**Kick-off: concierge kiosk robot**

Shops and hotels want a self-driving information kiosk. It roams the floor until a customer taps its screen, then gives directions, shows a catalogue and prints coupons. We plan to build 60 a year.

**Customer side**
- People approach from in front and from behind. Both must find a touch screen of at least 24 inches.
- The front also prints on 58 mm paper, reads contactless cards and sees faces 1.3 to 1.7 m above the floor from 0.6 m away.
- Staff must see over it: 1.6 m high at most.

**Floor and room**
- Indoors, on smooth and sometimes polished floors; IP20.
- It turns on the spot within an 800 mm circle, drives at 1.2 m/s or more and crosses 8 mm sills.
- It parks in existing charging bays, so it may be no wider than 550 mm below 400 mm height.
- Mass: 110 kg at most.

**Power**
- 8 hours' running at an average of 200 W, recharged overnight.
- The existing docks charge at up to 29.2 V and 18 A. Their two sprung contacts are 68 mm apart, centred, and meet the robot 38 mm above the floor, at its rear.

**Safety**
- It must notice people, low obstacles and overhanging ones such as table tops.
- An emergency stop must cut the drives and apply the brakes without software, and no single short circuit may defeat it.
- When power is cut at full speed, it stops within 0.6 m.
- It should stay upright when pushed from any side, 1.25 m above the floor, with 20 % of its weight.

**Service**
- A technician must be able to exchange the battery or a drive on site with the screens and their housing left in place.

Processes and suppliers are open.

## Design

**What the push asks of the base**

The hardest requirement is the push. A force of 20 % of the weight at 1,250 mm needs a support edge 0.2 × 1,250 = 250 mm from the middle, whatever the robot weighs. The charging bay allows a half-width of 275 mm, and skin, light and clearance must fit outside the tyre. I therefore put the tyres far out, keep the battery low and expect to fall short.

**Turning about the middle**

Two driven wheels with casters at one end need the fewest parts. But with the axle 150 mm from one end of a 700 mm base, the far end sweeps a circle of about 1.1 m. The axle therefore goes in the middle, with a 75 mm caster near each corner. The base is 500 mm wide over its side lights and turns in about 710 mm.

**Six wheels on an uneven floor**

With rigid drive wheels, the casters could lift them off the floor. Each drive therefore slides on two upright 12 mm rods, pressed down by two springs. Each spring is compressed 15 mm at 5 N/mm, which gives 75 N. With the drive's own weight of about 75 N, a tyre carries about 230 N, so both take half of the 932 N total.

The drives drop 11 mm but rise only 4 mm. With more rise, a side push would let the robot sink onto its casters, which stand further in than the tyres.

**A motor that leaves the middle to the battery**

A motor pointing inward from each wheel is the obvious layout. Motor, brake and encoder are 89 mm long, which would leave about 30 mm between the two drives. The battery is 187 mm wide. I turn the motor outward and lift it 135 mm above the axle, where its body clears the tyre by 4 mm. Two spur stages of 18 to 90 teeth span that distance and give 25 to 1.

Lead-acid cells at about 35 Wh/kg would weigh 53 kg for the same energy and take the robot to about 129 kg. The lithium iron phosphate battery weighs 19 kg.

**Torque from motor to floor**

- Sill: the front casters carry about 240 N. Climbing 8 mm takes 0.785 × 240 = 188 N, or 9.4 N m at each wheel. The motor's rated 0.45 N m × 25 gives 11 N m, about 10 after losses. The drive wheels' own climb needs more for a moment: once their 4 mm of rise is used up they lift the whole robot, 466 N × 28 mm = 13 N m each. The peak of about 25 N m covers that.
- Speed: 130 rpm on a 200 mm tyre is 1.36 m/s.
- Brakes: 0.35 N m × 25 on a 100 mm radius gives 175 N from both wheels.
- Teeth: 25 N m on the last gear is 444 N at its pitch circle, about 100 MPa in a 12 mm wide tooth.
- Axle: with the whole weight on one tyre's outer edge, 932 N × 54.5 mm bends the 15 mm axle to 153 MPa. It is quenched and tempered 42CrMo4.
- Key: the axle's gear key is the tightest place. 25 N m at 7.5 mm radius presses 3.3 kN on 7 × 2 mm, or 240 MPa at peak.

**A shell that carries no screens**

The screens could hang in a load-bearing shell, but two windows of 345 × 608 mm leave only narrow strips at its sides. An inner frame takes the load instead: four posts of 30 mm aluminium profile, tied by rails and brackets. A finger's push passes through rubber rests into the rails.

The shell can then be one rotomoulded PA6 piece with 4 mm walls, free of seams. Such a moulding scatters by about 1 %. It therefore stands 3 to 4 mm inside a trim strip that hides its foot, and its mounting tabs float 2.5 mm.

One turning screen would leave a side blank, so there are two fixed 27 inch screens, leaning back 8.8 degrees. The camera sits about 1.31 m up in the brow and looks 15 degrees above level.

**Seeing, touching and stopping**

A safety laser looks through a slot between the lower and upper skins. A low laser looks through a notch in the bumper, and two side lasers scan upright planes for overhanging things. Sonars cover the rear. The bumper slides 4 mm onto switches and then lands on the deck; it is a touch sensor for creeping speed.

Two contactors in series feed the drivers. The stop button's two channels each hold a force-guided relay. One contactor is switched on plus and the other on minus, and the spring-applied brakes hang between these outputs. A stop therefore needs no firmware, and no one short can keep the brakes open. But the open outputs still join both contactor coils through the brakes, leaving each 24 V × 192 Ω / 432 Ω = 10.7 V, which may hold it closed. One short between the battery's and the drivers' plus leads bypasses both.

**Making 60 a year**

- Skins are vacuum-formed ABS, which needs only one-sided tools. It asks for 2 degrees of draft, and 3 on the deep front skins formed over a plug. Magnets hold them, so no screw shows.
- The chassis is laser-cut 5052-H32: an 8 mm deck, which takes tapped threads, and bent 3 mm walls. Three 12 mm bars and a 6 mm plate carry the tower.
- Gear cases are milled from 6061-T6, with the seats for axle and countershaft cut in one set-up; motor housings are turned from it, with both seats in one chucking.
- Small shaped mounts are printed in PA12.

Screens, lasers, motor kits, brakes, battery, casters, bearings and most of the electronics are bought.

**Leads, assembly and service**

Leads rise through grommets in the tower's base plate and run behind the posts. Devices in the shell plug in through two side hatches, and the operator panel has a loop of lead to draw it out by.

Casters, contacts and bumper go on the deck first, then the battery bay, bars and tower plate. The drives slide in from the sides. Frame and screens follow; the shell is lowered over them, and battery and skins come last.

The battery leaves through a rear door once its two plugs are unscrewed. A drive comes out sideways with its rods: their heads are screwed to the wall from the side, their feet from under the deck.

**Check against the brief**

- Screens: met, 27 inches on both sides.
- 58 mm printing: met by the bought printer.
- Card reading: not shown. The bought reader lies against the steel console plate, which can weaken its field. It needs a ferrite sheet behind it, and its range measured.
- Faces at 0.6 m: met on paper, 1.19 to 1.83 m with a 52 degree lens.
- Height: met, 1,422 mm.
- Width in the bay: met, 500 mm.
- Turning circle: met, about 710 mm.
- Mass: about 95 kg estimated, to be weighed.
- Speed: met on paper, 1.36 m/s.
- 8 mm sill: to be tested. It needs a friction of 188 / 460 = 0.41 to push the casters over, and 39.2 / 92 = 0.43 for the tyres' own climb.
- Running time: met when new, 25.6 V × 72 Ah / 200 W = 9.2 h. At 80 % of its capacity the battery gives 7.4 h, so it must be replaced before then.
- Recharge: met, 72 Ah / 18 A = 4 h with the robot off.
- Dock: met in spacing and height, contacts 68 mm apart and 38 mm up; the battery's eight cells in series take 29.2 V. The contacts start about 60 mm in from the rear skin, so the docks' reach under it must be measured before release.
- IP20, and sensing of people and low obstacles: to be tested.
- Sensing of overhanging things: missed. The side lasers' planes are about 510 mm apart, so neither sees a narrower overhang straight ahead (step 5).
- Emergency stop: missed until steps 2 and 3 are done and fault tests prove it. The only button is on the rear console, out of reach from the front (step 4).
- Stopping distance: 175 N / 95 kg = 1.84 m/s², or 0.50 m once the brakes close. The 0.6 m limit leaves 0.10 m / 1.36 m/s = 0.07 s for relays and brakes to respond, to be worked out from their data. To be tested; it needs a friction of 0.38.
- Push: missed. The tyre's edge, 206 mm out, allows at best 206 / 1,250 = 16 %. With lean on the springs I estimate 12 %. A base of the full 550 mm would reach only 18 % before lean. Forward, over front casters trailing at 190 mm, it is 190 / 1,250 = 15 %, again before lean, as the casters are sprung too. See step 1.
- Service: met by the layout, to be tried on the first robot.
- Build cost: not costed.

**What comes next**

The model that follows lacks all five, and each holds up its release:

1. Add corner supports that swing out, and fold in for the bay. Work out their mass, reach and height: over 250 mm after lean, yet inside the 800 mm circle and clear of an 8 mm sill.
2. Put a blocking diode in each lead of each brake.
3. Sheathe the drivers' plus leads apart from every other live lead, the 24 V for their logic included.
4. Add a second stop button on the front console, in series with the first.
5. Add a sensor for overhanging things between the side lasers' planes.

design.py (build123d, millimetres) builds the pieces and their assembly, and ends with product, the parts list, where each made piece names the folder of its shop programs. Its other words: bodies: what moves as one, the first standing still; joins: how the copies of a body hold; joints: a tree, each at 0 in the pose drawn; stops: copies that meet at the end of a range; couples: gears, screws, belts and cables; followers: pushed along until they touch; rolls: how it runs on the floor; springs: their two ends; cables: drawn only; order: each copy with the way it comes from, and how far; show: about six seconds of the product at work; along: threaded on before the wire is fixed; bends: pressed aside as the other moves; yearly: how many are made in a year; spec: the ratings, loads, sizes and flows of such a product; drives: what moves each axis. Part 1 of 5:

FILE: design.py
"""Concierge kiosk robot: a two-wheel drive base under a tower with two screens. The front is -y; the origin lies under the axle."""

import math
from contextlib import contextmanager
from functools import cache

from build123d import *


# ---- Base skins. A row is (height, nose, corner, shoulder) of the outline seen from above.
SKIN_WALL, SKIN_DRAFT, PLUG_DRAFT = 3, 2, 3  # the deep skins in front are formed over a plug, and need more draft
SKIN_EDGE, SKIN_BLEND = 6, 90
SKIN_BOTTOM, SKIN_TOP = 46, 388
SLOT_BOTTOM, SLOT_TOP = 181, 222
SEAM, LEDGE = 3, 28
REAR_LEDGE = 14  # under the rear skin, clear of the casters' swing
SIDE_CROWN, SIDE_RADIUS, SIDE_RIM, SIDE_WALL = 243, 1400, 222, 3.2
CAP_BOTTOM = 345
SIDE_OUTLINE = [(-187, SKIN_BOTTOM), (241, SKIN_BOTTOM), (248, 214), (239, CAP_BOTTOM - 2), (129, CAP_BOTTOM - 2), (96, SKIN_TOP), (-182, SKIN_TOP), (-210, SLOT_TOP - 12), (-238, SLOT_BOTTOM + 12)]
SLOT_RAMP = (-126, -88)
DISC_Z, DISC_D, DISC_FLOOR, DISC_RIM = 214, 190, 241, 250
DISC_WALL, DISC_HEIGHT, DISC_GAP = 2.2, 9, 0.1
CONE = [(231, 186, 150), (251.5, 96, 95)]
BUMPER_TRAVEL, BUMPER_EDGE = 4, 8
BUMPER_ROWS = [(SKIN_BOTTOM, 334, (177, 279), (232, 195)), (SLOT_BOTTOM, 347, (192, 293), (243, 241))]
NOTCH_WIDTH, NOTCH_TOP = 246, 84
FRONT_ROWS = [(SLOT_TOP, 328, (186, 274), (241, 212)), (SKIN_TOP, 326, (180, 268), (232, 186))]
REAR_ROWS = [(SKIN_BOTTOM, 346, (187, 291), (232, 244)), (DISC_Z, 349, (193, 296), (242, 251)), (CAP_BOTTOM - 2, 348, (190, 293), (236, 242))]
CAP_ROWS = [(CAP_BOTTOM, 349, (190, 293), (237, 240)), (SKIN_TOP, 344, (187, 288), (233, 230))]
DOOR_SKIN, DOOR_NOTCH = (224, 114, 328), (44, 14)  # width, bottom, top; and the notch for two fingers

# ---- Skirt and trim
SKIRT_PLAN = (330, (187, 280), (231, 184))
SKIRT_WALL, SKIRT_CORNER, SKIRT_BOTTOM, SKIRT_ROLL, SKIRT_SEAM = 2, 10, 390, 28, 25
TRIM_WALL, CHEVRON_BLEND, GLUE_LINE = 4, 30, 0.1
TRIM_TOP, TRIM_BOTTOM, SKIRT_TOP = (171, 612, 41), (162, 589, 41), (164, 598, 41)  # where the line turns down, its height and its slope

# ---- Tower
TOWER_WALL = 4
TOWER_FOOT, FOOT_REACH = (166, 603, 41), (194, 288)  # the lower edge behind the trim, and how far its cuts run across and along
TOWER_HALF, TOWER_TAPER = 228, 1.2
TOWER_TOP, DOME_RADIUS, SHOULDER_RADIUS, DOME_FALL = 1422, 240, 130, 270
TOWER_RIM, TOWER_GAP = 11, 4  # the gap inside the trim takes up the moulding's scatter of 1 %
HATCH, HATCH_Z, HATCH_CORNER, HATCH_WALL = (192, 96), 680, 14, 1
HATCH_KNOB = 86
HATCH_WINDOW, HATCH_POCKET = (156, 76), 11  # under the hatch: the hand opening, and the holes for magnet and lock
HANGER_PITCH, HANGER_SLOT = (174, 56), (8, 4)  # the screws that hang the shell, under the hatch; the slots take its 1.5 mm of swell
POD_Z = 905
POD_HOLE, POD_SPIGOT, POD_PCD = 88, 83, 76  # the shell floats round the collar's spigot
CAMERA_RISE, CAMERA_OPENING, CAMERA_PANE = 70, 34, (33.5, 2)
CAMERA_AIM, CAMERA_AT = 15, (-5, -9.5)  # above level, at a user's face; its bezel's seat, up the brow and out of it
CAMERA_THREAD, CAMERA_BEZEL, CAMERA_LENGTH = 16, (19, 2), 34
CAMERA_FLANGE, CAMERA_BOSS, CAMERA_MOUTH, CAMERA_TAPES = (84, 44, 3), (28, 8), 29, [(-30, 0), (30, 0)]
VENT_D, VENTS = 3, [(x, y) for x in (50, 72, 94, 116) for y in (-36, -12, 12, 36)]
# Places on the console: across, and up the slope from the screen's foot
READER_AT, READER, READER_BODY = (-125, -57), 66, 56
SPEAKER_AT, SPEAKER_PITCH, SPEAKER_HOLE = (129, -93), 13, 4
PRINTER_LOCK = (0, -172)
PRINTER_OPENING, PRINTER_AT, CONSOLE_HOLES = (92, 96), (0, -110), [(x, y) for x in (-63, 63) for y in (-45, -160)]
PANEL_AT, PANEL, PANEL_OPENING = (0, -92), (250, 116), (216, 84)
PANEL_HOLES, FRAME_HOLES = [(x, y) for x in (-116, 116) for y in (-49, 49)], [(0, -50), (0, 50)]  # the panel's screws, and its frame's own
SCREEN_FOOT, SCREEN_LEAN = (182, 641), 8.8
WINDOW = (345, 608)
REVEAL_ANGLE, BROW_ANGLE, CONSOLE_ANGLE = 24, 26, 45
PRINTER_PLATE, PRINTER_PLATE_AT, PRINTER_PLATE_WALL = (156, 163), (0, -103.5), 3
PRINTER, PRINTER_FACE = (90, 105, 54), (298, 533)  # the face stands this far before the axle, its foot this high
HOOD, HOOD_BLEND = [(301, 104, 596), (200, 128, 603)], 6  # before the axle, width, top
COLLAR_D, COLLAR_HEIGHT, COLLAR_FLOOR, COLLAR_GAP = 98, 14, 6, 2.5
SIDE_LASER, LASER_CAP = (60, 58), (68, 20)

# ---- Light discs and sonars
LIGHT_BOARD, BOARD, LIGHT_PLUG, PLUG_WINDOW, BONDING_NUT = 150, 1.6, (0, 64), 20, 3.5
LIGHT_HOLES, SEAT_WALL = [(-58, 33), (58, 33), (0, -66)], SIDE_WALL + 0.15  # the screws' heads allow for the formed wall's scatter
SONARS, SONAR_THREAD = [(45, 88), (136, 230)], 18  # across and up: one pair looks straight back, the other past the corners

# ---- Chassis
DECK_Z, DECK, DECK_NOSE = 108, 8, -292
DECK_TOP = DECK_Z + DECK
DECK_OUTLINE = [(130, DECK_NOSE), (212, -205), (212, -106), (162, -106), (162, -69), (102, -69), (102, 69), (162, 69), (162, 106), (212, 106), (212, 225), (140, 308)]
PLATE, SHEET = 3, 2
BAY, BAY_FRONT, BAY_REAR, BAY_TOP = 98, -192, 298, 372
WALL_NOSE, WALL_NOSE_Z, WALL_GAP = -272, 232, 118
FOOT_X, FOOT_Y, BAR_SCREW_X = 118, (-170, -135, 135, 185, 275), 82
BAR, BAR_Y, ADAPTER_BOLT_X = (424, 40, 12), (-90, 90, 205), 150
ADAPTER, ADAPTER_Z = 6, BAY_TOP + BAR[2]
ADAPTER_OUTLINE = [(70, -275), (140, -250), (219, -145), (219, 180), (178, 270), (70, 302)]
SKIRT_SCREW_X, SKIRT_SCREW_Y, SKIRT_FLANGE, TAB_SCREW_INSET = 211, (-120, 0, 120), 29, 22
BULKHEAD_SCREW_Z, BULKHEAD_Z = (145, 205, 265), (124, 290)
SHELF_Z, SHELF_FRONT, SHELF_SCREW_Y = 297, -168, (-145, 20, 235)
BATTERY, BATTERY_FRONT, BATTERY_GRIP_Z = (187, 413, 170), -153.5, 57
GUIDE, GUIDE_LENGTH, GUIDE_LEAD, GUIDE_SCREW_Y = (20, 3), 480, (30, 0.5), (-160, 0, 160)  # lead-in: its length, and what is left at its tip
BUFFER, FRONT_BUFFER_X, DOOR_BUFFER = (25, 40), 32, (70, 205)
LATCH_Z, DOOR_TOP, DOOR_LIP, DOOR_BEND = 311, 326, 15, 3
TONGUE_X, TONGUE, TONGUE_SLOT = 60, (24, 6), (30, 3)
COVER_SCREW = (25, 343)
CONTROL, CONTROL_Y, CONTROL_ROWS, SOCKET_PITCH = (150, 130, 48), 45, (13, 35), 22
STOP_BOARD, STOP_BOARD_Y = (170, 80), -124
STOP_PLUGS = {
    "supply": (-68, 20), "tower": (-68, -6), "control": (-54, -6), "enable": (-22, 27), "contactor 1": (14, 27), "contactor 2": (30, 27),
    "stop": (46, 27), "release": (66, 27), "on": (62, 13), "left brake": (78, -11), "right brake": (-44, 12),
}
CONTACTOR, CONTACTOR_AT, DIODE_AT, FUSE_AT, RETURN_AT = (44, 56, 40), [(-22, 205), (34, 205)], (-68, 205), (-68, 265), (68, 265)
DRIVER, DRIVER_AT = (90, 75, 30), (185, 220)
GROMMET_D, WALL_GROMMET, BULKHEAD_GROMMET = 26, [(-135, 342), (185, 342), (265, 342)], (0, 145)
# The battery's leads are its own and leave with it; they plug upward into sockets in the shelf, so that nothing hangs in its way.
# Each has: its place across, the socket's thread and length, and the plug's thread, diameter and length.
BATTERY_PLUGS = {"Power": (-32, 24, 34, 18, 24, 40), "Data": (8, 12, 16, 8, 12, 34)}
SOCKET_Y, SOCKET_RIM, PLUG_NOSE = 274, 2, 9
OUTLET_BOX, OUTLET_AT = (28, 25, 28), (44, 136)  # on the battery's rear face: across, and its underside
ADAPTER_GROMMET, DECK_GROMMET = [(-50, -190), (50, -190), (0, 256)], [(0, -212), (146, 270), (-146, 270)]
CONTACT_HOLDER, CONTACT_X, CONTACT_Y, CONTACT_RAMP = (30, 60, 68), 34, 222, (20, 9)
TERMINAL_ROOM, TERMINAL_DROP = (18, 38), 20
CASTER_AT = [(144, -210), (148, 223)]  # as far into the corners as their swing inside the skins allows
CASTER_WHEEL, CASTER_TRAIL, CASTER_TRAVEL, CASTER_HOLES = (75, 25), 20, 6, 46

# ---- Lasers, in the slot and in the notch
SCANNER, SCANNER_Y, SCANNER_Z, SCANNER_HEAD = (102, 106, 88), -254, 232, (88, 64)
SLOT_FLOOR_Z, BAFFLE = 172, (117, 51, 100)
LOW_LASER, LOW_LASER_Y = (60, 72), -258

# ---- Bumper
BEAM_Y, BEAM_Z, BEAM_HALF = DECK_NOSE - BUMPER_TRAVEL, (87, 160), 145
PIN_X, PIN_Z, PIN_D, PIN_GUIDE, PIN_GUIDE_Y = 80, 126, 8, (36, 70, 20), -276
PIN_THREAD, PIN_SLOT = (5, 9), 10  # the slots let the beam rock when one corner is struck
BUMPER_SPRING = dict(wire=0.8, outer=13, active_coils=6, free_length=34, fitted_length=PIN_GUIDE_Y - BEAM_Y)
SWITCH, SWITCH_X, SWITCH_Y = (18, 34, 20), (-112, -42, 42, 112), -288

# ---- Skin mounts: a magnet round a peg, on a steel bracket
BRACKET_REACH, BRACKET_WIDTH, BRACKET_HOLES = 26, 24, (14, 30)
BLOCK_D, PEG_D, MAGNET, TAPE, TAPE_SQUEEZE = 24, 7, (20, 8, 4), (20, 1.5), 0.25
SIDE_MOUNT_X, LOW_MOUNT_Y, HIGH_MOUNT_Y = 212, (-130, 130), (-150, 48)
FRONT_MOUNT_Z, REAR_MOUNT_Z, CAP_MOUNT_X, DOOR_MOUNT_X = (262, 345), (162, 286), 45, 80
BUMPER_MOUNT, NOSE_MOUNT = (130, 146), (92, 100)

# ---- Drive unit, measured from the axle and from the carrier's face outward
WHEEL_D, WHEEL_WIDTH, WHEEL_FACE, HUB_D, HUB_WEB = 200, 50, 50, 140, 24
DRIVE_X, DROOP, BUMP = 116, 11, 4  # a wheel rises only a little, so that under a side push the robot stands on its tyre, outside the casters
MODULE, PINION_TEETH, GEAR_TEETH, GEAR_WIDTH, BACKLASH = 1.25, 18, 90, 12, 0.1
CENTRES, RATIO = MODULE * (PINION_TEETH + GEAR_TEETH) / 2, GEAR_TEETH / PINION_TEETH
PINION_D, GEAR_D = MODULE * (PINION_TEETH + 2), MODULE * (GEAR_TEETH + 2)
GEAR_HOLES = (6, 22, 32)  # count, diameter, radius
BEARINGS = {6002: (15, 32, 9, 20.4), 608: (8, 22, 7, 12.5)}  # bore, outside, width, inner ring
SHAFT_D, BEARING_D, BEARING_WIDTH = BEARINGS[6002][:3]
JOURNAL_D, TAIL_D = SHAFT_D + 0.01, BEARINGS[608][0] + 0.005  # k5
SEAT_D, TAIL_SEAT_D = BEARING_D + 0.01, BEARINGS[608][1] + 0.01  # H7: the outer rings slide in by hand
SLIP_D = SHAFT_D - 0.02  # sleeve and wheel come off by hand
BOND, END_FLOAT, LEAD_IN = 0.04, 0.2, 0.5  # play of a bonded seat, play of a shaft between its seats, and the chamfer at a seat's mouth
FIRST_GEAR, SECOND_GEAR, OUTER_BEARING, MOTOR_BEARING, TAIL_BEARING = 2, 17, 31, 19, 75
RING, SLEEVE, SEAL = (20, 2), (20, 10), (28, 6)
KEY, KEY_SEAT, KEYWAY = 5, 3, 9.8  # DIN 6885
GEAR_KEY, HUB_KEY = 12, 18
CARRIER, EAR, COUNTERBORE = 12, (228, 40), (10, 5.5)
DOWEL, DOWEL_SLIP, DOWEL_DEPTH = 5, 5.02, 8.5  # tight in the carrier, a sliding fit in the case
CASE_THREAD, MOTOR_THREAD, AXLE_THREAD = 15, 7, (6, 16)
CASE_OUTLINE = [(66, -66, 30), (66, 125, 30), (32, 180, 20)]
CASE_HOLES, DOWEL_HOLES = [(-49, -49), (49, -49), (-53, 112), (53, 112), (0, 169)], [(-58, CENTRES / 2), (58, CENTRES / 2)]
JACK_HOLES = [(-60, 24), (60, 43)]  # two of the case's screws push it off here
CASE_BOSS, CASE_BODY, CASE_STEP, MOTOR_FACE = (44, 48), 35, 92, 28
MOTOR_D, MOTOR_FLANGE, MOTOR_PCD, MOTOR_END = 62, (82, 6), 72, 87
GLAND_THREAD, GLAND_AT, GLAND_FLAT, MOTOR_CABLE = (16, 1.5, 5), 76.5, (29.5, 65), 8.5  # the flat's distance from the axis, and where it starts
STATOR, STATOR_AT, ROTOR = (56, 31, 32), 34, (30, 26)
BRAKE, BRAKE_PCD, ENCODER, ENCODER_PCD, FLAT = (56, 18), 42, (30, 12), 22, 3
RIM, RIM_PLAY = 2, 0.03  # a rim on the housing centres the brake, and one on the brake the encoder
ROD_D, ROD_Y, SLIDER, SLIDER_AXIS, SLIDER_HOLES, SLIDER_Z = 12, 90, (42, 36, 28), 15, (30.5, 26), (160, 260)  # two SC12UU on each rod
ROD_TOP, ROD_HEAD, ROD_HEAD_LENGTH, ROD_HEAD_HOLE = 361, (50, 30, 5), 54, 7  # an angle, whose wide holes take up the rod's length
SEAT_WASHER = (24, 13, 2.5)  # ISO 7089 M12: bridges the upper bushing's seal, so that spring and bump stop bear on its block
DRIVE_SPRING = dict(wire=2.5, outer=24, active_coils=8, free_length=95.5, fitted_length=ROD_TOP - SLIDER_Z[1] - SLIDER[1] / 2 - SEAT_WASHER[2])

# ---- Tower frame, measured up the screen's slope and behind it
PROFILE, PROFILE_CORE, PROFILE_SLOT = 30, 6.8, [(4.1, 15), (4.1, 12.8), (8.25, 12.8), (8.25, 10), (4.25, 6)]  # slot 8
POST_X, POST_BEHIND, POST_TOP, RAILS = 150, 69.5, 575, (-130, 70, 500)
POST_HOLE, RAIL_THREAD, POST_WASHER = 8.2, 24, (28, 9, 3)  # the washer bridges the slot's lips
GUSSET_Z, GUSSET_FOOT_X, GUSSET_FOOT_Y = (415, 462), 185, (-133, -115, 115, 133)
HATCH_FEET_Z, POD_FEET_Z, HEAD_SCREW_Z, HEAD_Z = (602, 795), (820, 1020), 1180, 1215
HATCH_DEPTH, POD_DEPTH, HATCH_BRACKET, POD_BRACKET = 20, 10, (160, 735), 92  # how far inside the shell's face; widths, and where the hatch bracket's slope starts
HATCH_FRAME, HATCH_TAB, TAB_HOLE, TAB_WASHER = (204, 104), (60, 32), 10, (18, 5.5, 2)  # the tabs' holes let the shell float 2.5 each way
SERVICE_WINDOW, LONG_STANDOFF = (88, 72), 30
SHELL_GAP, FOAM, SPACER = 6.5, 3.5, (9.5, 5.5, 2.38)  # the consoles' screws clamp on spacers, 3/8 x 3/32 inch
SCREEN_GAP, GASKET, SCREEN_REST, REST_X = 9.5, 8, (20, 3.5), 110
GASKET_OUTSIDE = (WINDOW[0] + 24, WINDOW[1] + 24)
MONITOR, ACTIVE_AREA, VESA = (380, 644, 42), (336, 598), 100
TRAY, TRAY_Z, TRAY_FOOT = (200, 250), 410, (113, 50)
COMPUTER, COMPUTER_AT, CONVERTER, CONVERTER_AT = (180, 110, 55), (0, 62), (80, 105, 36), (-52, -62)
TOWER_BOARD, STANDOFF, USB_HUB = (130, 84), 8, (90, 50, 18)
TOWER_PLUGS = {"supply": (0, -27), "computer": (-8, -8), "front screen": (-8, 9), "head": (-8, 26), "rear screen": (34, -8), "hub": (34, 9), "printer": (34, 26)}
HUB_PLUGS = {"power": (-26, -13), "computer": (0, -13), "speaker": (26, -13), "camera": (-26, 13), "printer": (0, 13), "reader": (26, 13)}
ROUTER, ROUTER_X, FAN, FAN_X = (90, 56, 26), -70, (60, 50, 25), 75
CONSOLE_OUTLINE = [(175, -18), (175, -132), (90, -182)]
SPEAKER, SPEAKER_SCREW_PITCH, READER_SCREW_PITCH = (84, 80), 70, 40
PANEL_HOLE, STOP_X, BUTTON_X, RELEASE_X, PORT_X = 22.3, -76, (-26, 10), 46, 84

# ---- Threads
PITCH = {3: 0.5, 4: 0.7, 5: 0.8, 6: 1, 8: 1.25}
TAP_DRILL = {3: 2.5, 4: 3.3, 5: 4.2, 6: 5, 8: 6.8}
CLEAR = {3: 3.4, 4: 4.5, 5: 5.5, 6: 6.6, 8: 9}
CLINCH_HOLE = {3: 4.2, 4: 5.4, 5: 6.4, 6: 8.7}

UP, DOWN, RIGHT, LEFT, REAR, FRONT = (0, 0, 1), (0, 0, -1), (1, 0, 0), (-1, 0, 0), (0, 1, 0), (0, -1, 0)
ON, UNDER = (Align.CENTER, Align.CENTER, Align.MIN), (Align.CENTER, Align.CENTER, Align.MAX)
HERE, FLIP, ABOUT = Location(), Rot(180, 0, 0), Rot(0, 0, 180)


def tan(degrees):
    return math.tan(math.radians(degrees))


def sin(degrees):
    return math.sin(math.radians(degrees))


def cos(degrees):
    return math.cos(math.radians(degrees))


def facing(point, way, x_dir=None):
    """A place with its z along way. A screw's place is the face that its head bears on, z toward the head."""
    return Plane(Vector(point), x_dir=x_dir, z_dir=Vector(way)).location


def located(place):
    return place.location if isinstance(place, Plane) else place


def both(*places):
    """These places and their twins, half a turn about the upright axis."""
    return [turn * located(at) for turn in (HERE, ABOUT) for at in places]


def spots(place, points, z=0):
    return [located(place) * Pos(x, y, z) for x, y in points]


def within(frames, places):
    return [located(frame) * at for frame in frames for at in places]


def moved(places, z):
    return [at * Pos(0, 0, z) for at in places]


def behind(places, depth):
    """The far side of what is screwed together, z away from it."""
    return [at * Pos(0, 0, -depth) * FLIP for at in places]


def square(width, length=None):
    return [(i * width / 2, k * (length or width) / 2) for i in (-1, 1) for k in (-1, 1)]


def ring(diameter, count, start=0):
    return [(diameter / 2 * cos(start + 360 * k / count), diameter / 2 * sin(start + 360 * k / count)) for k in range(count)]


def countersink(thread):
    """Diameter of the countersink for an ISO 10642 head."""
    return round(2.24 * thread, 2)


def holes(places, diameter, depth):
    with Locations(*places):
        Cylinder(diameter / 2, depth, align=UNDER, mode=Mode.SUBTRACT)


def sunk_holes(places, thread, depth):
    holes(places, CLEAR[thread], depth)
    with Locations(*places):
        Cone(1, countersink(thread) / 2, countersink(thread) / 2 - 1, align=UNDER, mode=Mode.SUBTRACT)


def blind_threads(places, thread, depth):
    holes(places, thread, depth)
    holes(places, TAP_DRILL[thread], depth + math.ceil(3 * PITCH[thread]))


def lead_ins(places, diameter):
    with Locations(*places):
        Cone(diameter / 2 - 1, diameter / 2 + LEAD_IN, LEAD_IN + 1, align=UNDER, mode=Mode.SUBTRACT)


def seats(places, diameter, depth):
    holes(places, diameter, depth)
    lead_ins(places, diameter)


def rounded(at, size, radius):
    with BuildSketch() as outline:
        with Locations(at):
            RectangleRounded(*size, radius)
    return outline.face()


def disc(at, diameter):
    with BuildSketch() as outline:
        with Locations(at):
            Circle(diameter / 2)
    return outline.face()


def blended(points, radii):
    """Lines through these points, with an arc of the given radius at each corner between them."""
    points = [Vector(p) for p in points]
    edges, start = [], points[0]
    for a, b, c, radius in zip(points, points[1:], points[2:], radii):
        back, on = (a - b).normalized(), (c - b).normalized()
        reach = radius / tan(back.get_angle(on) / 2)
        edges.append(Edge.make_line(start, b + back * reach))
        if radius:
            edges.append(Edge.make_tangent_arc(b + back * reach, -back, b + on * reach))
        start = b + on * reach
    return [*edges, Edge.make_line(start, points[-1])]


def outline(points, radius=0):
    """A face with rounded corners; a third number gives a corner its own radius."""
    corners = [Vector(*p[:2]) for p in points]
    start = (corners[0] + corners[-1]) / 2
    face = Face(Wire(blended([start, *corners, start], [p[2] if len(p) > 2 else radius for p in points]))).clean()
    return face if face.normal_at().Z > 0 else -face


def mirrored(points):
    """The right half of an outline, and its left half after it."""
    return [*points, *((-p[0], *p[1:]) for p in points[::-1])]


def bend_radius(thickness):
    return {SHEET: 2, PLATE: 4}[thickness]


def bent(points, thickness, radius=None):
    """Section of a bent sheet: one face runs through these points, and the metal lies to its left."""
    points = [Vector(p) for p in points]
    ways = [(b - a).normalized() for a, b in zip(points, points[1:])]
    lefts = [Vector(-w.Y, w.X) for w in (ways[0], *ways, ways[-1])]
    far = [p + (a + b) * thickness / (1 + a.dot(b)) for p, a, b in zip(points, lefts, lefts[1:])]
    outer = [a.cross(b).Z > 0 for a, b in zip(ways, ways[1:])]
    radius = radius or bend_radius(thickness)
    edges = blended(points, [radius + thickness * o for o in outer]) + blended(far, [radius + thickness * (not o) for o in outer])
    return Face(Wire([*edges, Edge.make_line(points[0], far[0]), Edge.make_line(points[-1], far[-1])]))


def through(plane, face, reach=400, mode=Mode.SUBTRACT):
    """Cuts a face out, square to its plane."""
    extrude(plane * face, amount=reach, both=True, mode=mode)


def stepped(start, steps, edge=0.5):
    """Outline of a shaft or a bore as (radius, z): each step is a diameter and where it ends. Outside corners are chamfered; a bore takes a negative chamfer."""
    points, size, way = [], abs(edge), math.copysign(1, edge)
    for k, (d, end) in enumerate(steps):
        free = [j in (-1, len(steps)) or (d - steps[j][0]) * way > 2 * size for j in (k - 1, k + 1)]
        points += [(d / 2 - edge, start), (d / 2, start + size)] if free[0] else [(d / 2, start)]
        points += [(d / 2, end - size), (d / 2 - edge, end)] if free[1] else [(d / 2, end)]
        start = end
    return points


def turn(outside, inside=None):
    """Adds the body of revolution between two outlines, each from below to above."""
    inside = inside or [(0, outside[0][1]), (0, outside[-1][1])]
    revolve(Plane.XZ * Face(Wire.make_polygon([*outside, *inside[::-1]])), Axis.Z)


# ==== Skins


def symmetric(steps):
    """A face that is symmetric about the y axis, from its right half: each step is a point and, for an arc, the tangent it sets out on."""
    flip = lambda p: Vector(-p.X, p.Y)
    edge = lambda a, b, tangent: Edge.make_line(a, b) if tangent is None else Edge.make_tangent_arc(a, tangent, b)
    right = [edge(a, b, t) for (a, _), (b, t) in zip(steps[1:], steps[2:])]
    left = [Edge.make_line(flip(e @ 1), flip(e @ 0)) if e.geom_type == GeomType.LINE else Edge.make_three_point_arc(*(flip(e @ k) for k in (1, 0.5, 0))) for e in right[::-1]]
    first, last = steps[1][0], steps[-1][0]
    return Face(Wire([Edge.make_three_point_arc(flip(first), steps[0][0], first), *right, Edge.make_line(last, flip(last)), *left]))


def nose_radius(nose, corner):
    return (corner[0] ** 2 + (nose - corner[1]) ** 2) / (2 * (nose - corner[1]))


def plan(nose, corner, shoulder, inset=0, blend=SKIN_BLEND, side_blend=0, run_out=40):
    """Half an outline seen from above, toward -y: a nose arc, a blend and a straight flank. With side_blend it turns into straight sides."""
    radius = nose_radius(nose, corner)
    corner, shoulder = Vector(corner[0], -corner[1]), Vector(shoulder[0], -shoulder[1])
    centre, along = Vector(0, radius - nose), (shoulder - corner).normalized()
    out = Vector(along.Y, -along.X)
    off = (corner - centre).dot(out) - blend
    hub = centre + out * off - along * math.sqrt((radius - blend) ** 2 - off**2)
    ray = (hub - centre).normalized()
    steps = [(Vector(0, inset - nose), None), (centre + ray * (radius - inset), Vector(1, 0)), (hub + out * (blend - inset), Vector(-ray.Y, ray.X))]
    if side_blend:
        reach = side_blend * math.tan(math.acos(along.Y) / 2)
        steps += [(shoulder - along * reach - out * inset, None), (shoulder + Vector(-inset, reach), along), (Vector(shoulder.X - inset, 0), None)]
    else:
        steps += [(shoulder + along * run_out - out * inset, None)]
    return symmetric(steps)


def row_at(rows, z):
    """The row at height z, on the straight line or parabola through the given ones."""
    weights = [math.prod((z - b[0]) / (a[0] - b[0]) for b in rows if b is not a) for a in rows]
    mix = lambda values: sum(w * v for w, v in zip(weights, values))
    return (mix([r[1] for r in rows]), *(tuple(mix([r[k][i] for r in rows]) for i in (0, 1)) for k in (2, 3)))


def ledge_draft(rows):
    return SKIN_DRAFT if rows is REAR_ROWS else PLUG_DRAFT


def ledge_z(rows, top, y):
    """Height of an end skin's drafted top or bottom ledge, y from the axle."""
    z, *_, shoulder = rows[-1 if top else 0]
    return z - (1 if top else -1) * (abs(y) - shoulder[1]) * tan(ledge_draft(rows))


@cache
def end_body(name, inset):
    """The solid that an end skin covers, inset from its outside."""
    rows = {"bumper": BUMPER_ROWS, "front": FRONT_ROWS, "rear": REAR_ROWS}[name]
    waste = 18 if name == "bumper" else 0  # its bottom ledge is cut away
    low, high = rows[0][0] - 12 - waste, rows[-1][0] + 12
    levels = [low + (high - low) * k / (len(rows) - 1) for k in range(len(rows))]
    with BuildPart() as body:
        loft([Pos(0, 0, z) * plan(*row_at(rows, z), inset, run_out=90) for z in levels])
        with BuildSketch(Plane.YZ):
            back = min(r[3][1] for r in rows) - 12
            bottom = lambda y: ledge_z(rows, False, y) + inset - waste
            Polygon((-400, bottom(400)), (-back, bottom(back)), (-back, ledge_z(rows, True, back) - inset), (-400, ledge_z(rows, True, 400) - inset), align=None)
        extrude(amount=400, both=True, mode=Mode.INTERSECT)
        ledges = [f for f in body.faces().filter_by(GeomType.PLANE) if 0.9 < abs(f.normal_at().Z) < 0.9999]
        walls = [e for f in body.faces() if abs(f.normal_at().Z) < 0.5 and f.normal_at().Y < -0.2 for e in f.edges()]
        fillet([e for f in ledges for e in f.edges() if e in walls], (BUMPER_EDGE if name == "bumper" else SKIN_EDGE) - inset)
    return body.part


def seam_line(rows):
    """Where an end skin stops beside the side skin, as (y, z) from below to above."""
    points = [Vector(-r[3][1], r[0]) for r in rows]
    run_on = lambda a, b: a + (a - b).normalized() * 20
    return [tuple(p)[:2] for p in (run_on(points[0], points[1]), *points[1:-1], run_on(points[-1], points[-2]))]


def ledge_edge(rows, top):
    """The routed inner edge of a ledge, square to the opposite ledge that the skin lies on."""
    z, *row = rows[-1 if top else 0]
    lean = 0 if rows is BUMPER_ROWS else ledge_draft(rows) * (-1 if top else 1)
    width = REAR_LEDGE if rows is REAR_ROWS and not top else LEDGE
    return Pos(0, -row[2][1], z) * Rot(lean, 0, 0) * Pos(0, row[2][1]) * plan(*row, width, run_out=90)


def end_skin(name, rows):
    """Formed, then routed along both ledges and seams."""
    with BuildPart() as skin:
        add(end_body(name, 0))
        add(end_body(name, SKIN_WALL), mode=Mode.SUBTRACT)
        with BuildSketch(Plane.YZ):
            seam = seam_line(rows)
            Polygon(*seam[::-1], (0, seam[0][1]), (0, seam[-1][1]), align=None)
        extrude(amount=400, both=True, mode=Mode.SUBTRACT)
        for top in (True, False)[: 1 if name == "bumper" else 2]:
            extrude(ledge_edge(rows, top), amount=16, both=True, mode=Mode.SUBTRACT)
    return skin.part


def bumper_notch():
    with BuildSketch() as notch:
        with Locations((0, NOTCH_TOP)):
            Trapezoid(NOTCH_WIDTH + 14, 60, 75, align=(Align.CENTER, Align.MAX))
        fillet(notch.vertices().group_by(Axis.Y)[-1], 16)
    return notch.face()


def make_bumper_cover():
    with BuildPart() as cover:
        add(end_skin("bumper", BUMPER_ROWS))
        split(bisect_by=Plane.XY.offset(SKIN_BOTTOM))
        extrude(Plane.XZ * bumper_notch(), amount=400, dir=(0, -1, 0), mode=Mode.SUBTRACT)
        # The ledge's routed edge lies open in the laser slot, and is broken
        ledge = cover.faces().filter_by(GeomType.PLANE).filter_by(lambda f: f.normal_at().Z > 0.9).sort_by(SortBy.AREA)[-1]
        routed = [e for f in cover.faces() if abs(f.normal_at().Z) < 1e-3 and f.normal_at().Y > 0.1 for e in f.edges()]
        chamfer([e for e in ledge.edges() if e in routed], 0.3)
    return cover.part


def make_front_skin():
    return end_skin("front", FRONT_ROWS)


def door_outline(gap):
    width, bottom, top = DOOR_SKIN
    with BuildSketch() as outline:
        with Locations((0, (bottom + top) / 2)):
            RectangleRounded(width + 2 * gap, top - bottom + 2 * gap, 14 + gap)
    return outline.face()


def notched_door():
    (width, bottom, top), (notch, depth) = DOOR_SKIN, DOOR_NOTCH
    return outline(mirrored([(width / 2, bottom), (width / 2, top), (notch / 2, top, 4), (notch / 2, top - depth, 8)]), 14)


def on_nose(rows, x, z, inset=0):
    """A place on an end skin's nose arc, z outward."""

    def point(x, z):
        nose, corner, _ = row_at(rows, z)
        radius = nose_radius(nose, corner)
        return Vector(x, radius - nose - math.sqrt((radius - inset) ** 2 - x**2), z)

    return facing(point(x, z), (point(x + 1, z) - point(x - 1, z)).cross(point(x, z + 1) - point(x, z - 1)))


SONAR_SEATS = [on_nose(REAR_ROWS, side * x, z) for side in (1, -1) for x, z in SONARS]


def make_rear_skin():
    with BuildPart() as skin:
        add(end_skin("rear", REAR_ROWS))
        extrude(Plane.XZ * door_outline(1.5), amount=400, dir=(0, -1, 0), mode=Mode.SUBTRACT)
        holes(moved(SONAR_SEATS, 2), SONAR_THREAD + 0.5, 8)
    return skin.part


def make_door_skin():
    with BuildPart() as skin:
        add(end_body("rear", 0))
        add(end_body("rear", SKIN_WALL), mode=Mode.SUBTRACT)
        extrude(Plane.XZ * notched_door(), amount=400, dir=(0, -1, 0), mode=Mode.INTERSECT)
    return skin.part


@cache
def cap_body(inset):
    with BuildPart() as body:
        loft([Pos(0, 0, z) * plan(*row_at(CAP_ROWS, z), inset, side_blend=20) for z in (CAP_BOTTOM - 10, SKIN_TOP - inset)])
        fillet(body.faces().sort_by(Axis.Z)[-1].edges(), SKIN_EDGE - inset)
    return body.part


def cap_edge():
    """The routed inner edge of the rear cap, under the skirt."""
    return plan(*SKIRT_PLAN, 6, blend=16, side_blend=16)


CAP_SEAM = [(-2 * SIDE_OUTLINE[a][0] + SIDE_OUTLINE[b][0] - SEAM, 2 * SIDE_OUTLINE[a][1] - SIDE_OUTLINE[b][1]) for a, b in ((4, 5), (5, 4))]


def make_rear_cap():
    with BuildPart() as cap:
        add(cap_body(0))
        add(cap_body(SKIN_WALL), mode=Mode.SUBTRACT)
        split(bisect_by=Plane.XY.offset(CAP_BOTTOM))
        extrude(cap_edge(), amount=400, dir=(0, 0, 1), mode=Mode.SUBTRACT)
        with BuildSketch(Plane.YZ):
            Polygon(*CAP_SEAM[::-1], (20, CAP_SEAM[0][1]), (20, CAP_SEAM[1][1]), align=None)
        extrude(amount=400, both=True, mode=Mode.SUBTRACT)
    return cap.part


def side_x(z, inset=0):
    return SIDE_CROWN - SIDE_RADIUS + math.sqrt((SIDE_RADIUS - inset) ** 2 - (z - DISC_Z) ** 2)


def creases(part, least, most=180):
    """The edges at which two faces meet at an angle between these two."""
    sides = {}
    for face in part.faces():
        for edge in face.edges():
            sides.setdefault(edge, []).append(face)
    return [e for e, f in sides.items() if len(f) == 2 and least < f[0].normal_at(e @ 0.5).get_angle(f[1].normal_at(e @ 0.5)) < most]


@cache
def side_body(inset):
    """The solid that the side skin covers: a crowned panel with the disc's cone and seat, and the end of the laser slot."""
    foot, seat = SIDE_RIM - 11, DISC_D / 2 + 1.5
    with BuildPart() as body:
        for x in (foot, DISC_RIM):
            with BuildSketch(Plane.YZ.offset(x)):
                Polygon(*SIDE_OUTLINE, align=None)
                offset(amount=(SIDE_CROWN - 10 - x) * tan(SKIN_DRAFT) - inset, kind=Kind.INTERSECTION)
        loft(ruled=True)
        with BuildSketch(Plane.XZ.offset(-300)):
            with BuildLine():
                crown = ThreePointArc(*((side_x(z, inset), z) for z in (0, DISC_Z, 2 * DISC_Z)))
                Polyline(crown @ 1, (foot - 5, 2 * DISC_Z), (foot - 5, 0), crown @ 0)
            make_face()
        extrude(amount=600, dir=(0, -1, 0), mode=Mode.INTERSECT)
        for x, long, high in CONE:
            with BuildSketch(Plane.YZ.offset(x - inset * 1.03)):
                with Locations((0, DISC_Z)):
                    Ellipse(long, high)
        loft()
        on_cone = lambda e: math.hypot((e @ 0.5).Y, (e @ 0.5).Z - DISC_Z) < CONE[0][2] + 10
        fillet([e for e in creases(body.part, 1, 45) if on_cone(e) and (e @ 0.5).X < SIDE_CROWN + 1], 20 + inset)
        with BuildPart(mode=Mode.SUBTRACT) as well:
            with BuildSketch(Plane.YZ.offset(DISC_FLOOR - inset)):
                with Locations((0, DISC_Z)):
                    Circle(seat + inset * tan(35))
            extrude(amount=25, taper=-20)
            fillet(well.edges().sort_by(Axis.X)[0], 1 + inset)
        ramp = (SLOT_RAMP[1] - SLOT_RAMP[0]) / (DISC_RIM - SIDE_RIM)
        with BuildPart(mode=Mode.SUBTRACT) as slot:
            for x in (foot - 1, DISC_RIM + 4):
                with BuildSketch(Plane.YZ.offset(x)):
                    with Locations((SLOT_RAMP[0] + (x - SIDE_RIM) * ramp + inset * math.hypot(1, ramp), (SLOT_BOTTOM + SLOT_TOP) / 2)):
                        Rectangle(200, SLOT_TOP - SLOT_BOTTOM + 2 * inset + 2 * (x - SIDE_CROWN) * tan(2 * SKIN_DRAFT), align=(Align.MAX, Align.CENTER))
            loft(ruled=True)
            fillet([e for e in slot.edges() if e.length > 50 and abs(e.tangent_at().X) > 0.1 and (e @ 0.5).Y > -250], 4 + inset)
        for edge_y, radius in ((lambda y: 120 < y < 140, 4 + inset), (lambda y: not 120 < y < 140, 8 - 0.85 * inset)):
            fillet([e for e in creases(body.part, 3) if abs(e.tangent_at().X) > 0.9 and edge_y((e @ 0.5).Y)], radius)
        fillet([e for e in creases(body.part, 10) if (e @ 0.5).X > SIDE_RIM], 5 - 0.85 * inset)
    return body.part


# y points forward on both sides: the light board's plug lies ahead of the motor, clear of the encoder's and the brake's
DISC_SEATS = [facing((side * DISC_FLOOR, 0, DISC_Z), (side, 0, 0), (0, 0, side)) for side in (1, -1)]


@cache
def make_left_skin():
    with BuildPart() as skin:
        add(side_body(0))
        add(side_body(SIDE_WALL), mode=Mode.SUBTRACT)
        split(bisect_by=Plane.YZ.offset(SIDE_RIM))
        holes(spots(DISC_SEATS[0], LIGHT_HOLES), CLEAR[3], 6)
        holes(spots(DISC_SEATS[0], [LIGHT_PLUG]), PLUG_WINDOW, 6)
    return skin.part


def make_right_skin():
    with BuildPart() as skin:
        add(mirror(make_left_skin(), Plane.YZ, mode=Mode.PRIVATE))
    return skin.part


@cache
def disc_body(inset):
    with BuildPart() as body:
        with BuildSketch(Plane.XZ) as section:
            with BuildLine():
                edge = DISC_D / 2 - inset
                crown = TangentArc((0, DISC_HEIGHT - inset), (edge - 1.5, DISC_HEIGHT - 1 - inset), tangent=(1, 0))
                Polyline(crown @ 1, (edge + 1.5, -DISC_HEIGHT + 1), (0, -DISC_HEIGHT + 1), crown @ 0)
            make_face()
            fillet(section.vertices().sort_by(Axis.X)[-2], 5 - inset)
        revolve()
    return body.part


@cache
def make_light_disc():
    with BuildPart() as cover:
        add(disc_body(0))
        add(disc_body(DISC_WALL), mode=Mode.SUBTRACT)
        split(bisect_by=Plane.XY)
    return cover.part


def chevron(y, z, slope):
    """All that lies above a line that is level along the sides and falls toward both ends, seen from the side."""
    end = z - (400 - y) * tan(slope)
    with BuildSketch(Plane.YZ) as above:
        Polygon((-400, end), (-y, z), (y, z), (400, end), (400, 1500), (-400, 1500), align=None)
        fillet(above.vertices().filter_by_position(Axis.X, -300, 300), CHEVRON_BLEND)
    return above.sketch.face()


def tower_x(z):
    return TOWER_HALF - (z - TOWER_FOOT[1]) * tan(TOWER_TAPER)


def arch(y, inset):
    """The tower's section across y: leaning sides, shoulders and crown."""
    top = TOWER_TOP - y**2 / (2 * DOME_FALL) - inset * (math.hypot(1, y / DOME_FALL) - 1)
    centre, up, out = Vector(0, top - DOME_RADIUS), Vector(-sin(TOWER_TAPER), cos(TOWER_TAPER)), Vector(cos(TOWER_TAPER), sin(TOWER_TAPER))
    foot = Vector(tower_x(400), 400)
    off = (foot - centre).dot(out) - SHOULDER_RADIUS
    hub = centre + out * off + up * math.sqrt((DOME_RADIUS - SHOULDER_RADIUS) ** 2 - off**2)
    end = centre + (hub - centre).normalized() * (DOME_RADIUS - inset)
    ray = (hub - centre).normalized()
    steps = [(Vector(0, top - inset), None), (end, Vector(1, 0)), (hub + out * (SHOULDER_RADIUS - inset), Vector(ray.Y, -ray.X)), (foot - out * inset, None)]
    return Plane.XZ.offset(-y) * symmetric(steps)


SCREEN = Plane((0, -SCREEN_FOOT[0], SCREEN_FOOT[1]), x_dir=(1, 0, 0), z_dir=(0, -cos(SCREEN_LEAN), sin(SCREEN_LEAN)))
CONSOLE = Plane(SCREEN.origin, x_dir=(1, 0, 0), z_dir=(0, -sin(CONSOLE_ANGLE), cos(CONSOLE_ANGLE)))


def recess(inset):
    """The funnel in front of a screen: reveals, brow and console."""
    depths, sill = (-inset, 260), 90 - CONSOLE_ANGLE - SCREEN_LEAN
    flare = lambda angle, edge, way: [(edge + way * (n + inset / cos(angle)) / tan(angle), n) for n in depths]
    with BuildPart() as funnel:
        through(SCREEN.location * Plane.XZ.location, outline(mirrored(flare(REVEAL_ANGLE, WINDOW[0] / 2, 1))), 1200, Mode.ADD)
        through(SCREEN.location * Plane.YZ.location, outline(flare(BROW_ANGLE, WINDOW[1], 1) + flare(sill, 0, -1)[::-1]), 1200, Mode.INTERSECT)
        fillet([e for e in funnel.edges() if abs(e.tangent_at().dot(SCREEN.z_dir)) > 0.1], 10 + inset)
    return funnel.part


def flank(z):
    """The tower's left side (+x) at height z: x toward the rear, y up, z outward."""
    return Plane((tower_x(z), 0, z), x_dir=(0, 1, 0), z_dir=(cos(TOWER_TAPER), 0, sin(TOWER_TAPER)))


@cache
def tower_body(inset):
    with BuildPart() as body:
        loft([arch(y, inset) for y in (-340, 0, 340)])
        with BuildSketch():
            end = plan(*SKIRT_PLAN, TOWER_GAP + inset, blend=30)
            corner = max(end.vertices(), key=lambda v: v.X)
            Rectangle(2 * corner.X, -2 * corner.Y)
            add([end, Rot(0, 0, 180) * end])
        extrude(amount=1500, dir=(0, 0, 1), mode=Mode.INTERSECT)
        add([at * recess(inset) for at in both(Location())], mode=Mode.SUBTRACT)
        fillet([e for e in creases(body.part, 8) if abs((e @ 0.5).X) > 215 and min((e @ 0).Z, (e @ 1).Z) < 401 and e.length > 200 and abs(e.tangent_at().Z) > 0.9], 40 - inset)
        standing = lambda p: p.Z > 420 and SCREEN.to_local_coords(Vector(p.X, -abs(p.Y), p.Z)).Z > 5
        fillet([e for e in creases(body.part, 30) if standing(e @ 0.5)], TOWER_RIM - inset)
    return body.part


def foot_z(y):
    return TOWER_FOOT[1] - (y - TOWER_FOOT[0]) * tan(TOWER_FOOT[2])


def flank_cut(drop):
    """What is routed off the tower's left flank, reaching this far down at its ends."""
    y = FOOT_REACH[1]
    return flank(0) * outline(mirrored([(y, foot_z(y) - drop, 0), (y, foot_z(y), 10), (*TOWER_FOOT[:2], CHEVRON_BLEND)]))


def nose_cut(drop):
    """What is routed off the tower's nose, in the screen's plane."""
    nose, corner, _ = SKIRT_PLAN
    radius, x = nose_radius(nose, corner), FOOT_REACH[0]
    depths = [(u, nose - TOWER_GAP - TOWER_WALL - radius + math.sqrt(radius**2 - u**2)) for u in (-x, 0, x)]
    points = [Vector(u, SCREEN.to_local_coords(Vector(u, -y, foot_z(y))).Y) for u, y in depths]
    with BuildSketch() as cut:
        with BuildLine():
            edge = ThreePointArc(*points)
            Polyline(edge @ 1, (x, points[1].Y - drop), (-x, points[1].Y - drop), edge @ 0)
        make_face()
        fillet(cut.vertices().group_by(Axis.Y)[-1], 10)
    return cut.face()


SCREEN_WINDOW = rounded((0, WINDOW[1] / 2), WINDOW, 5)
CONSOLE_OPENINGS = [rounded(PRINTER_AT, PRINTER_OPENING, 5), rounded(READER_AT, (READER_BODY + 2,) * 2, 5)]
REAR_OPENING = rounded(PANEL_AT, PANEL_OPENING, 5)
HATCH_REBATE, HATCH_OPENING = rounded((0, 0), (HATCH[0] + 2, HATCH[1] + 2), HATCH_CORNER + 1), rounded((0, 0), HATCH_WINDOW, 6)
HATCHES = [at * turned for at, turned in zip(both(flank(HATCH_Z)), (HERE, ABOUT))]  # x toward the rear on both sides
HANGER_SCREWS = spots(HERE, square(*HANGER_PITCH), -HATCH_WALL)
REAR_CONSOLE = both(CONSOLE)[1]
CAMERA = SCREEN.location * Pos(0, WINDOW[1]) * Rot(BROW_ANGLE, 0, 0) * Pos(0, CAMERA_RISE)
SPEAKER_HOLES = [(SPEAKER_AT[0] + i * SPEAKER_PITCH, SPEAKER_AT[1] + k * SPEAKER_PITCH) for i in range(-3, 4) for k in range(-3, 4) if abs(i) + abs(k) <= 3]


def vent(x, y):
    """A place on the dome's crown, z outward."""
    rise = math.sqrt(DOME_RADIUS**2 - x**2)
    return Plane((x, y, TOWER_TOP - y**2 / (2 * DOME_FALL) - DOME_RADIUS + rise), z_dir=(x / rise, y / DOME_FALL, 1)).location


def tower_holes():
    """Place (z outward), diameter and countersink of each drilled hole."""
    holes = [(CAMERA, CAMERA_OPENING, 0), (CONSOLE.location * Pos(PRINTER_LOCK), 6.6, 0)]
    holes += [(CONSOLE.location * Pos(p), SPEAKER_HOLE, 0) for p in SPEAKER_HOLES]
    holes += [(CONSOLE.location * Pos(p), 4.5, countersink(4)) for p in CONSOLE_HOLES]
    holes += [(REAR_CONSOLE * Pos(PANEL_AT) * Pos(p), 4.5, 0) for p in PANEL_HOLES]
    holes += [(REAR_CONSOLE * Pos(PANEL_AT) * Pos(p), 4.5, countersink(4)) for p in FRAME_HOLES]
    holes += [(vent(side * x, y), VENT_D, 0) for side in (1, -1) for x, y in VENTS]
    holes += [(at, CLEAR[3], countersink(3)) for at in within(HATCHES, HANGER_SCREWS)]
    return holes + [(at * Pos(side * HATCH_KNOB, 0, -HATCH_WALL), HATCH_POCKET, 0) for at in HATCHES for side in (1, -1)]


def make_tower_shell():
    """One seamless moulding, with foot, windows and hatches routed."""
    openings = [at * SCREEN_WINDOW for at in both(SCREEN)] + [CONSOLE * f for f in CONSOLE_OPENINGS] + [REAR_CONSOLE * REAR_OPENING]
    openings += [at * HATCH_OPENING for at in both(flank(HATCH_Z))] + [at * disc((0, 0), POD_HOLE) for at in both(flank(POD_Z))]
    with BuildPart() as shell:
        add(tower_body(0))
        add(tower_body(TOWER_WALL), mode=Mode.SUBTRACT)
        for turned in both(HERE):
            extrude(turned * flank_cut(120), amount=150, both=True, mode=Mode.SUBTRACT)
            extrude(turned * SCREEN.location * Pos(0, 0, 80) * nose_cut(120), amount=80, both=True, mode=Mode.SUBTRACT)
        with BuildPart(mode=Mode.SUBTRACT):
            extrude(openings, amount=8, both=True)
            extrude([at * HATCH_REBATE for at in both(flank(HATCH_Z))], amount=HATCH_WALL, both=True)
        with BuildPart(mode=Mode.SUBTRACT):
            for at, diameter, sunk in tower_holes():
                with Locations(at):
                    Cylinder(diameter / 2, 14)
                if sunk:
                    with Locations(at * Pos(0, 0, 1)):
                        Cone(1, sunk / 2 + 1, sunk / 2, align=(Align.CENTER, Align.CENTER, Align.MAX))
    return shell.part


def band_line(out):
    """The skirt's outside, or a line this far beyond it: from the seam on one rear facet round the front to the other, and round the rear."""
    nose, corner, shoulder = SKIRT_PLAN
    apex = corner[1] + corner[0] * tan(SKIRT_ROLL)
    roll = (apex - nose) / (1 / cos(SKIRT_ROLL) - 1)
    half = [(0, -apex), (corner[0], -corner[1]), (shoulder[0], -shoulder[1]), shoulder, corner, (0, apex)]
    points = [Vector(p) for p in (*half, *((-x, y) for x, y in half[-2:0:-1]))]
    normals = [(b - a).normalized().cross(Vector(UP)) for a, b in zip(points, points[1:] + points[:1])]
    points = [p + (a + b) * out / (1 + a.dot(b)) for p, a, b in zip(points, normals[-1:] + normals, normals)]
    seam = lambda gap: FACET.position + Plane(FACET).x_dir * gap + Plane(FACET).y_dir * -out - Vector(0, 0, SKIRT_BOTTOM)
    twin = lambda p: Vector(-p.X, p.Y)
    radii = lambda corners: [*[SKIRT_CORNER + out] * corners, roll + out, *[SKIRT_CORNER + out] * corners]
    front = blended([twin(seam(-0.2)), *points[7:], *points[:4], seam(-0.2)], radii(3))
    return front, blended([seam(0.2), *points[4:7], twin(seam(0.2))], radii(1))


FACET_WAY = (Vector(SKIRT_PLAN[1]) - Vector(SKIRT_PLAN[2])).normalized()
FACET = facing(Vector(*SKIRT_PLAN[2], SKIRT_BOTTOM) + FACET_WAY * SKIRT_SEAM, UP, FACET_WAY)  # at the seam: x along the rear facet, y inward
TAB_SPAN = (8, 60)
TAB_SCREWS = spots(FACET, [(x, TAB_SCREW_INSET) for x in (TAB_SPAN[0] + 10, TAB_SPAN[1] - 10)], SHEET)
TAB_SCREWS += [Pos(-at.position.X, at.position.Y, at.position.Z) for at in TAB_SCREWS]
SKIRT_SCREWS = [Pos(side * SKIRT_SCREW_X, y, SKIRT_BOTTOM + SHEET) for side in (1, -1) for y in SKIRT_SCREW_Y]


def band(line, thickness, top, bottom=None):
    """A sheet that stands inside a line, with its edges cut square."""
    keep = extrude(chevron(*bottom), amount=300, both=True, mode=Mode.PRIVATE) if bottom else Solid.make_box(600, 800, 400).moved(Pos(-300, -400, SKIRT_BOTTOM))
    keep -= extrude(chevron(*top), amount=300, both=True, mode=Mode.PRIVATE)
    for edge in line:
        face = (Face.extrude(edge, (0, 0, 700)) & keep).face()
        inward = face.normal_at().dot(Vector(face.center().X, face.center().Y)) < 0
        add(Solid.thicken(face, thickness if inward else -thickness))

def foot_flange(place, start, end):
    """Folds a flange inward between two reliefs; place has x along the wall's foot and y inward."""
    with Locations(place * Pos((start + end) / 2, 0, 0)):
        Box(end - start + 2 * SHEET, 10, 5.5, align=ON, mode=Mode.SUBTRACT)
    section = Plane(place * Pos(start, 0, 0) * Plane.YZ.location) * bent([(0, 6), (0, 0), (SKIRT_FLANGE, 0)], SHEET)
    extrude(section, amount=end - start, dir=Plane(place).x_dir)


def make_front_skirt():
    with BuildPart() as skirt:
        band(band_line(0)[0], SKIRT_WALL, SKIRT_TOP)
        for at in both(facing((SKIRT_PLAN[2][0], 0, SKIRT_BOTTOM), UP, REAR)):
            foot_flange(at, -140, 140)
        holes(SKIRT_SCREWS, 5, SHEET)
    return skirt.part


def make_rear_skirt():
    with BuildPart() as skirt:
        band(band_line(0)[1], SKIRT_WALL, SKIRT_TOP)
        foot_flange(FACET, *TAB_SPAN)
        foot_flange(facing((-FACET.position.X, FACET.position.Y, SKIRT_BOTTOM), UP, (FACET_WAY.X, -FACET_WAY.Y, 0)), -TAB_SPAN[1], -TAB_SPAN[0])
        holes(TAB_SCREWS, 5, SHEET)
    return skirt.part


def make_front_trim():
    with BuildPart() as trim:
        band(band_line(TRIM_WALL + GLUE_LINE)[0], TRIM_WALL, TRIM_TOP, TRIM_BOTTOM)
    return trim.part


def make_rear_trim():
    with BuildPart() as trim:
        band(band_line(TRIM_WALL + GLUE_LINE)[1], TRIM_WALL, TRIM_TOP, TRIM_BOTTOM)
    return trim.part


@cache
def make_hatch():
    with BuildPart() as hatch:
        with BuildSketch():
            RectangleRounded(*HATCH, HATCH_CORNER)
        extrude(amount=-HATCH_WALL)
        holes([Pos(HATCH_KNOB, 0)], CLEAR[4], HATCH_WALL)
    return hatch.part


COLLAR_OUTSIDE = [*stepped(-POD_DEPTH, [(POD_SPIGOT, COLLAR_GAP), (COLLAR_D, COLLAR_HEIGHT)])[:-2], (COLLAR_D / 2, COLLAR_HEIGHT - 1.5), (COLLAR_D / 2 - 1.5, COLLAR_HEIGHT)]
COLLAR_WEB, POD_HOLES = 7, ring(POD_PCD, 3, 90)
COLLAR_INSIDE = stepped(-POD_DEPTH, [(SIDE_LASER[0], COLLAR_FLOOR - COLLAR_WEB), (16, COLLAR_FLOOR), (COLLAR_D - 7, COLLAR_HEIGHT)], -0.5)
SIDE_LASER_SCREWS = behind(spots(HERE, ring(40, 3, 90), COLLAR_FLOOR), COLLAR_WEB)
COLLAR_SCREWS = spots(HERE, POD_HOLES, COLLAR_FLOOR)


@cache
def make_laser_collar():
    """Its spigot stands on the frame's bracket; its flange only covers the shell's hole."""
    with BuildPart() as collar:
        turn(COLLAR_OUTSIDE, COLLAR_INSIDE)
        holes(SIDE_LASER_SCREWS, CLEAR[3], COLLAR_WEB)
        sunk_holes(COLLAR_SCREWS, 3, COLLAR_FLOOR + POD_DEPTH)
    return collar.part


CAP_OUTSIDE = [(LASER_CAP[0] / 2 - 0.5, 3 - LASER_CAP[1]), (LASER_CAP[0] / 2, 3.5 - LASER_CAP[1]), (LASER_CAP[0] / 2, 1), (LASER_CAP[0] / 2 - 2, 3)]
CAP_INSIDE = [(SIDE_LASER[0] / 2 + 0.6, 3 - LASER_CAP[1]), (SIDE_LASER[0] / 2 + 0.1, 3.5 - LASER_CAP[1]), (SIDE_LASER[0] / 2 + 0.1, 0), (0, 0), (0, 3)]


@cache
def make_laser_cap():
    with BuildPart() as cap:
        turn(CAP_OUTSIDE, CAP_INSIDE)
    return cap.part


def make_printer_pod():
    """A plate on the console, and a hood round the printer."""
    level = lambda y: Plane(CONSOLE.location.inverse() * Plane.XZ.offset(y).location)
    with BuildPart() as pod:
        for y, width, top in HOOD:
            with BuildSketch(level(y)):
                with Locations((0, top)):
                    RectangleRounded(width, 140, 10, align=(Align.CENTER, Align.MAX))
        loft()
        fillet(pod.faces().sort_by(Axis(level(0).origin, level(0).z_dir))[-1].edges(), 3)
        split(bisect_by=Plane.XY.offset(1))
        extrude(rounded(PRINTER_PLATE_AT, PRINTER_PLATE, 12), amount=PRINTER_PLATE_WALL)
        deck = lambda: pod.faces().filter_by(Plane.XY).sort_by(Axis.Z)[-1]
        fillet(deck().inner_wires()[0].edges(), HOOD_BLEND)
        fillet(deck().outer_wire().edges(), 1.5)
        extrude(level(0) * rounded((0, PRINTER_FACE[1] + PRINTER[2] / 2), (PRINTER[0] + 1, PRINTER[2] + 1), 2.5), amount=320, mode=Mode.SUBTRACT)
        holes([Pos(*PRINTER_LOCK, PRINTER_PLATE_WALL)], CLEAR[5], PRINTER_PLATE_WALL)
    return pod.part


CAMERA_SEAT = Pos(0, *CAMERA_AT) * Rot(SCREEN_LEAN - BROW_ANGLE - CAMERA_AIM, 0, 0)
CAMERA_FOOT = TOWER_WALL + TAPE[1] - TAPE_SQUEEZE


def make_camera_seat():
    """Tilts the camera up behind the overhanging brow. Its spigot finds the opening, and its flange is taped on with the long edge level."""
    face, back = Pos(0, 0, -CAMERA_PANE[1]), CAMERA_SEAT * Pos(0, 0, -CAMERA_BOSS[1])
    with BuildPart() as seat:
        extrude(Pos(0, 0, -CAMERA_FOOT) * rounded((0, 0), CAMERA_FLANGE[:2], 8), amount=-CAMERA_FLANGE[2])
        loft([Pos(0, 0, -CAMERA_FOOT - 1) * disc((0, 0), CAMERA_OPENING + 4), back * disc((0, 0), CAMERA_BOSS[0])])
        extrude(face * disc((0, 0), CAMERA_PANE[0]), amount=CAMERA_PANE[1] - CAMERA_FOOT)
        loft([face * disc((0, 0), CAMERA_MOUTH), CAMERA_SEAT * disc((0, 0), CAMERA_BEZEL[0] + 1.5)], mode=Mode.SUBTRACT)
        holes([CAMERA_SEAT], CAMERA_THREAD + 0.5, CAMERA_BOSS[1])
    return seat.part


def make_camera_window():
    with BuildPart() as window:
        Cylinder(CAMERA_PANE[0] / 2, CAMERA_PANE[1], align=UNDER)
    return window.part


# ==== Skin mounts


def mount(point, way, foot):
    """A skin bracket's place: on the peg hole, z toward the skin, y toward the bracket's foot."""
    return facing(point, way, Vector(foot).cross(Vector(way)))


BRACKET_SCREWS = [facing((0, BRACKET_REACH - SHEET, -back), FRONT) for back in BRACKET_HOLES]
END_MOUNT_X, FRONT_MOUNT_Y, REAR_MOUNT_Y = BAY + PLATE + BRACKET_REACH, -WALL_NOSE + SHEET, BAY_REAR + SHEET
LOW_MOUNTS = [mount((side * SIDE_MOUNT_X, y, DECK_Z - BRACKET_REACH), (side, 0, 0), UP) for side in (1, -1) for y in LOW_MOUNT_Y]
HIGH_MOUNTS = [mount((side * SIDE_MOUNT_X, y, ADAPTER_Z - BRACKET_REACH), (side, 0, 0), UP) for side in (1, -1) for y in HIGH_MOUNT_Y]
FRONT_MOUNTS = [mount((side * END_MOUNT_X, -FRONT_MOUNT_Y, z), FRONT, (-side, 0, 0)) for side in (1, -1) for z in FRONT_MOUNT_Z]
REAR_MOUNTS = [mount((side * END_MOUNT_X, REAR_MOUNT_Y, z), REAR, (-side, 0, 0)) for side in (1, -1) for z in REAR_MOUNT_Z]
CAP_MOUNTS = [facing((side * CAP_MOUNT_X, REAR_MOUNT_Y, ADAPTER_Z - BRACKET_REACH), REAR) for side in (1, -1)]
DOOR_MOUNTS = [facing((side * DOOR_MOUNT_X, REAR_MOUNT_Y, z), REAR) for side in (1, -1) for z in REAR_MOUNT_Z]
BUMPER_MOUNTS = [facing((side * x, BEAM_Y - PLATE, z), FRONT) for x, z in (BUMPER_MOUNT, NOSE_MOUNT) for side in (1, -1)]


@cache
def make_skin_bracket():
    with BuildPart() as bracket:
        foot = BRACKET_HOLES[-1] + 8
        extrude(Plane.YZ * bent([(BRACKET_REACH, -foot), (BRACKET_REACH, 0), (-12, 0)], SHEET), amount=BRACKET_WIDTH / 2, both=True)
        fillet([*bracket.edges().filter_by(Axis.Z).group_by(Axis.Y)[0], *bracket.edges().filter_by(Axis.Y).group_by(Axis.Z)[0]], 3)
        holes([HERE], PEG_D + 0.5, SHEET)
        holes(BRACKET_SCREWS, CLEAR[4], SHEET)
    return bracket.part


def behind_nose(rows, at):
    """Where a mount's axis meets the inside of an end skin, z along the skin's normal."""
    turned = ABOUT if at.position.Y > 0 else HERE
    p = (turned * at).position
    return turned * on_nose(rows, p.X, p.Z, SKIN_WALL)


def behind_side(at):
    p, side = at.position, math.copysign(1, at.position.X)
    x = side_x(p.Z, SIDE_WALL)
    return facing((side * x, p.Y, p.Z), (side * (x - SIDE_CROWN + SIDE_RADIUS), 0, p.Z - DISC_Z))
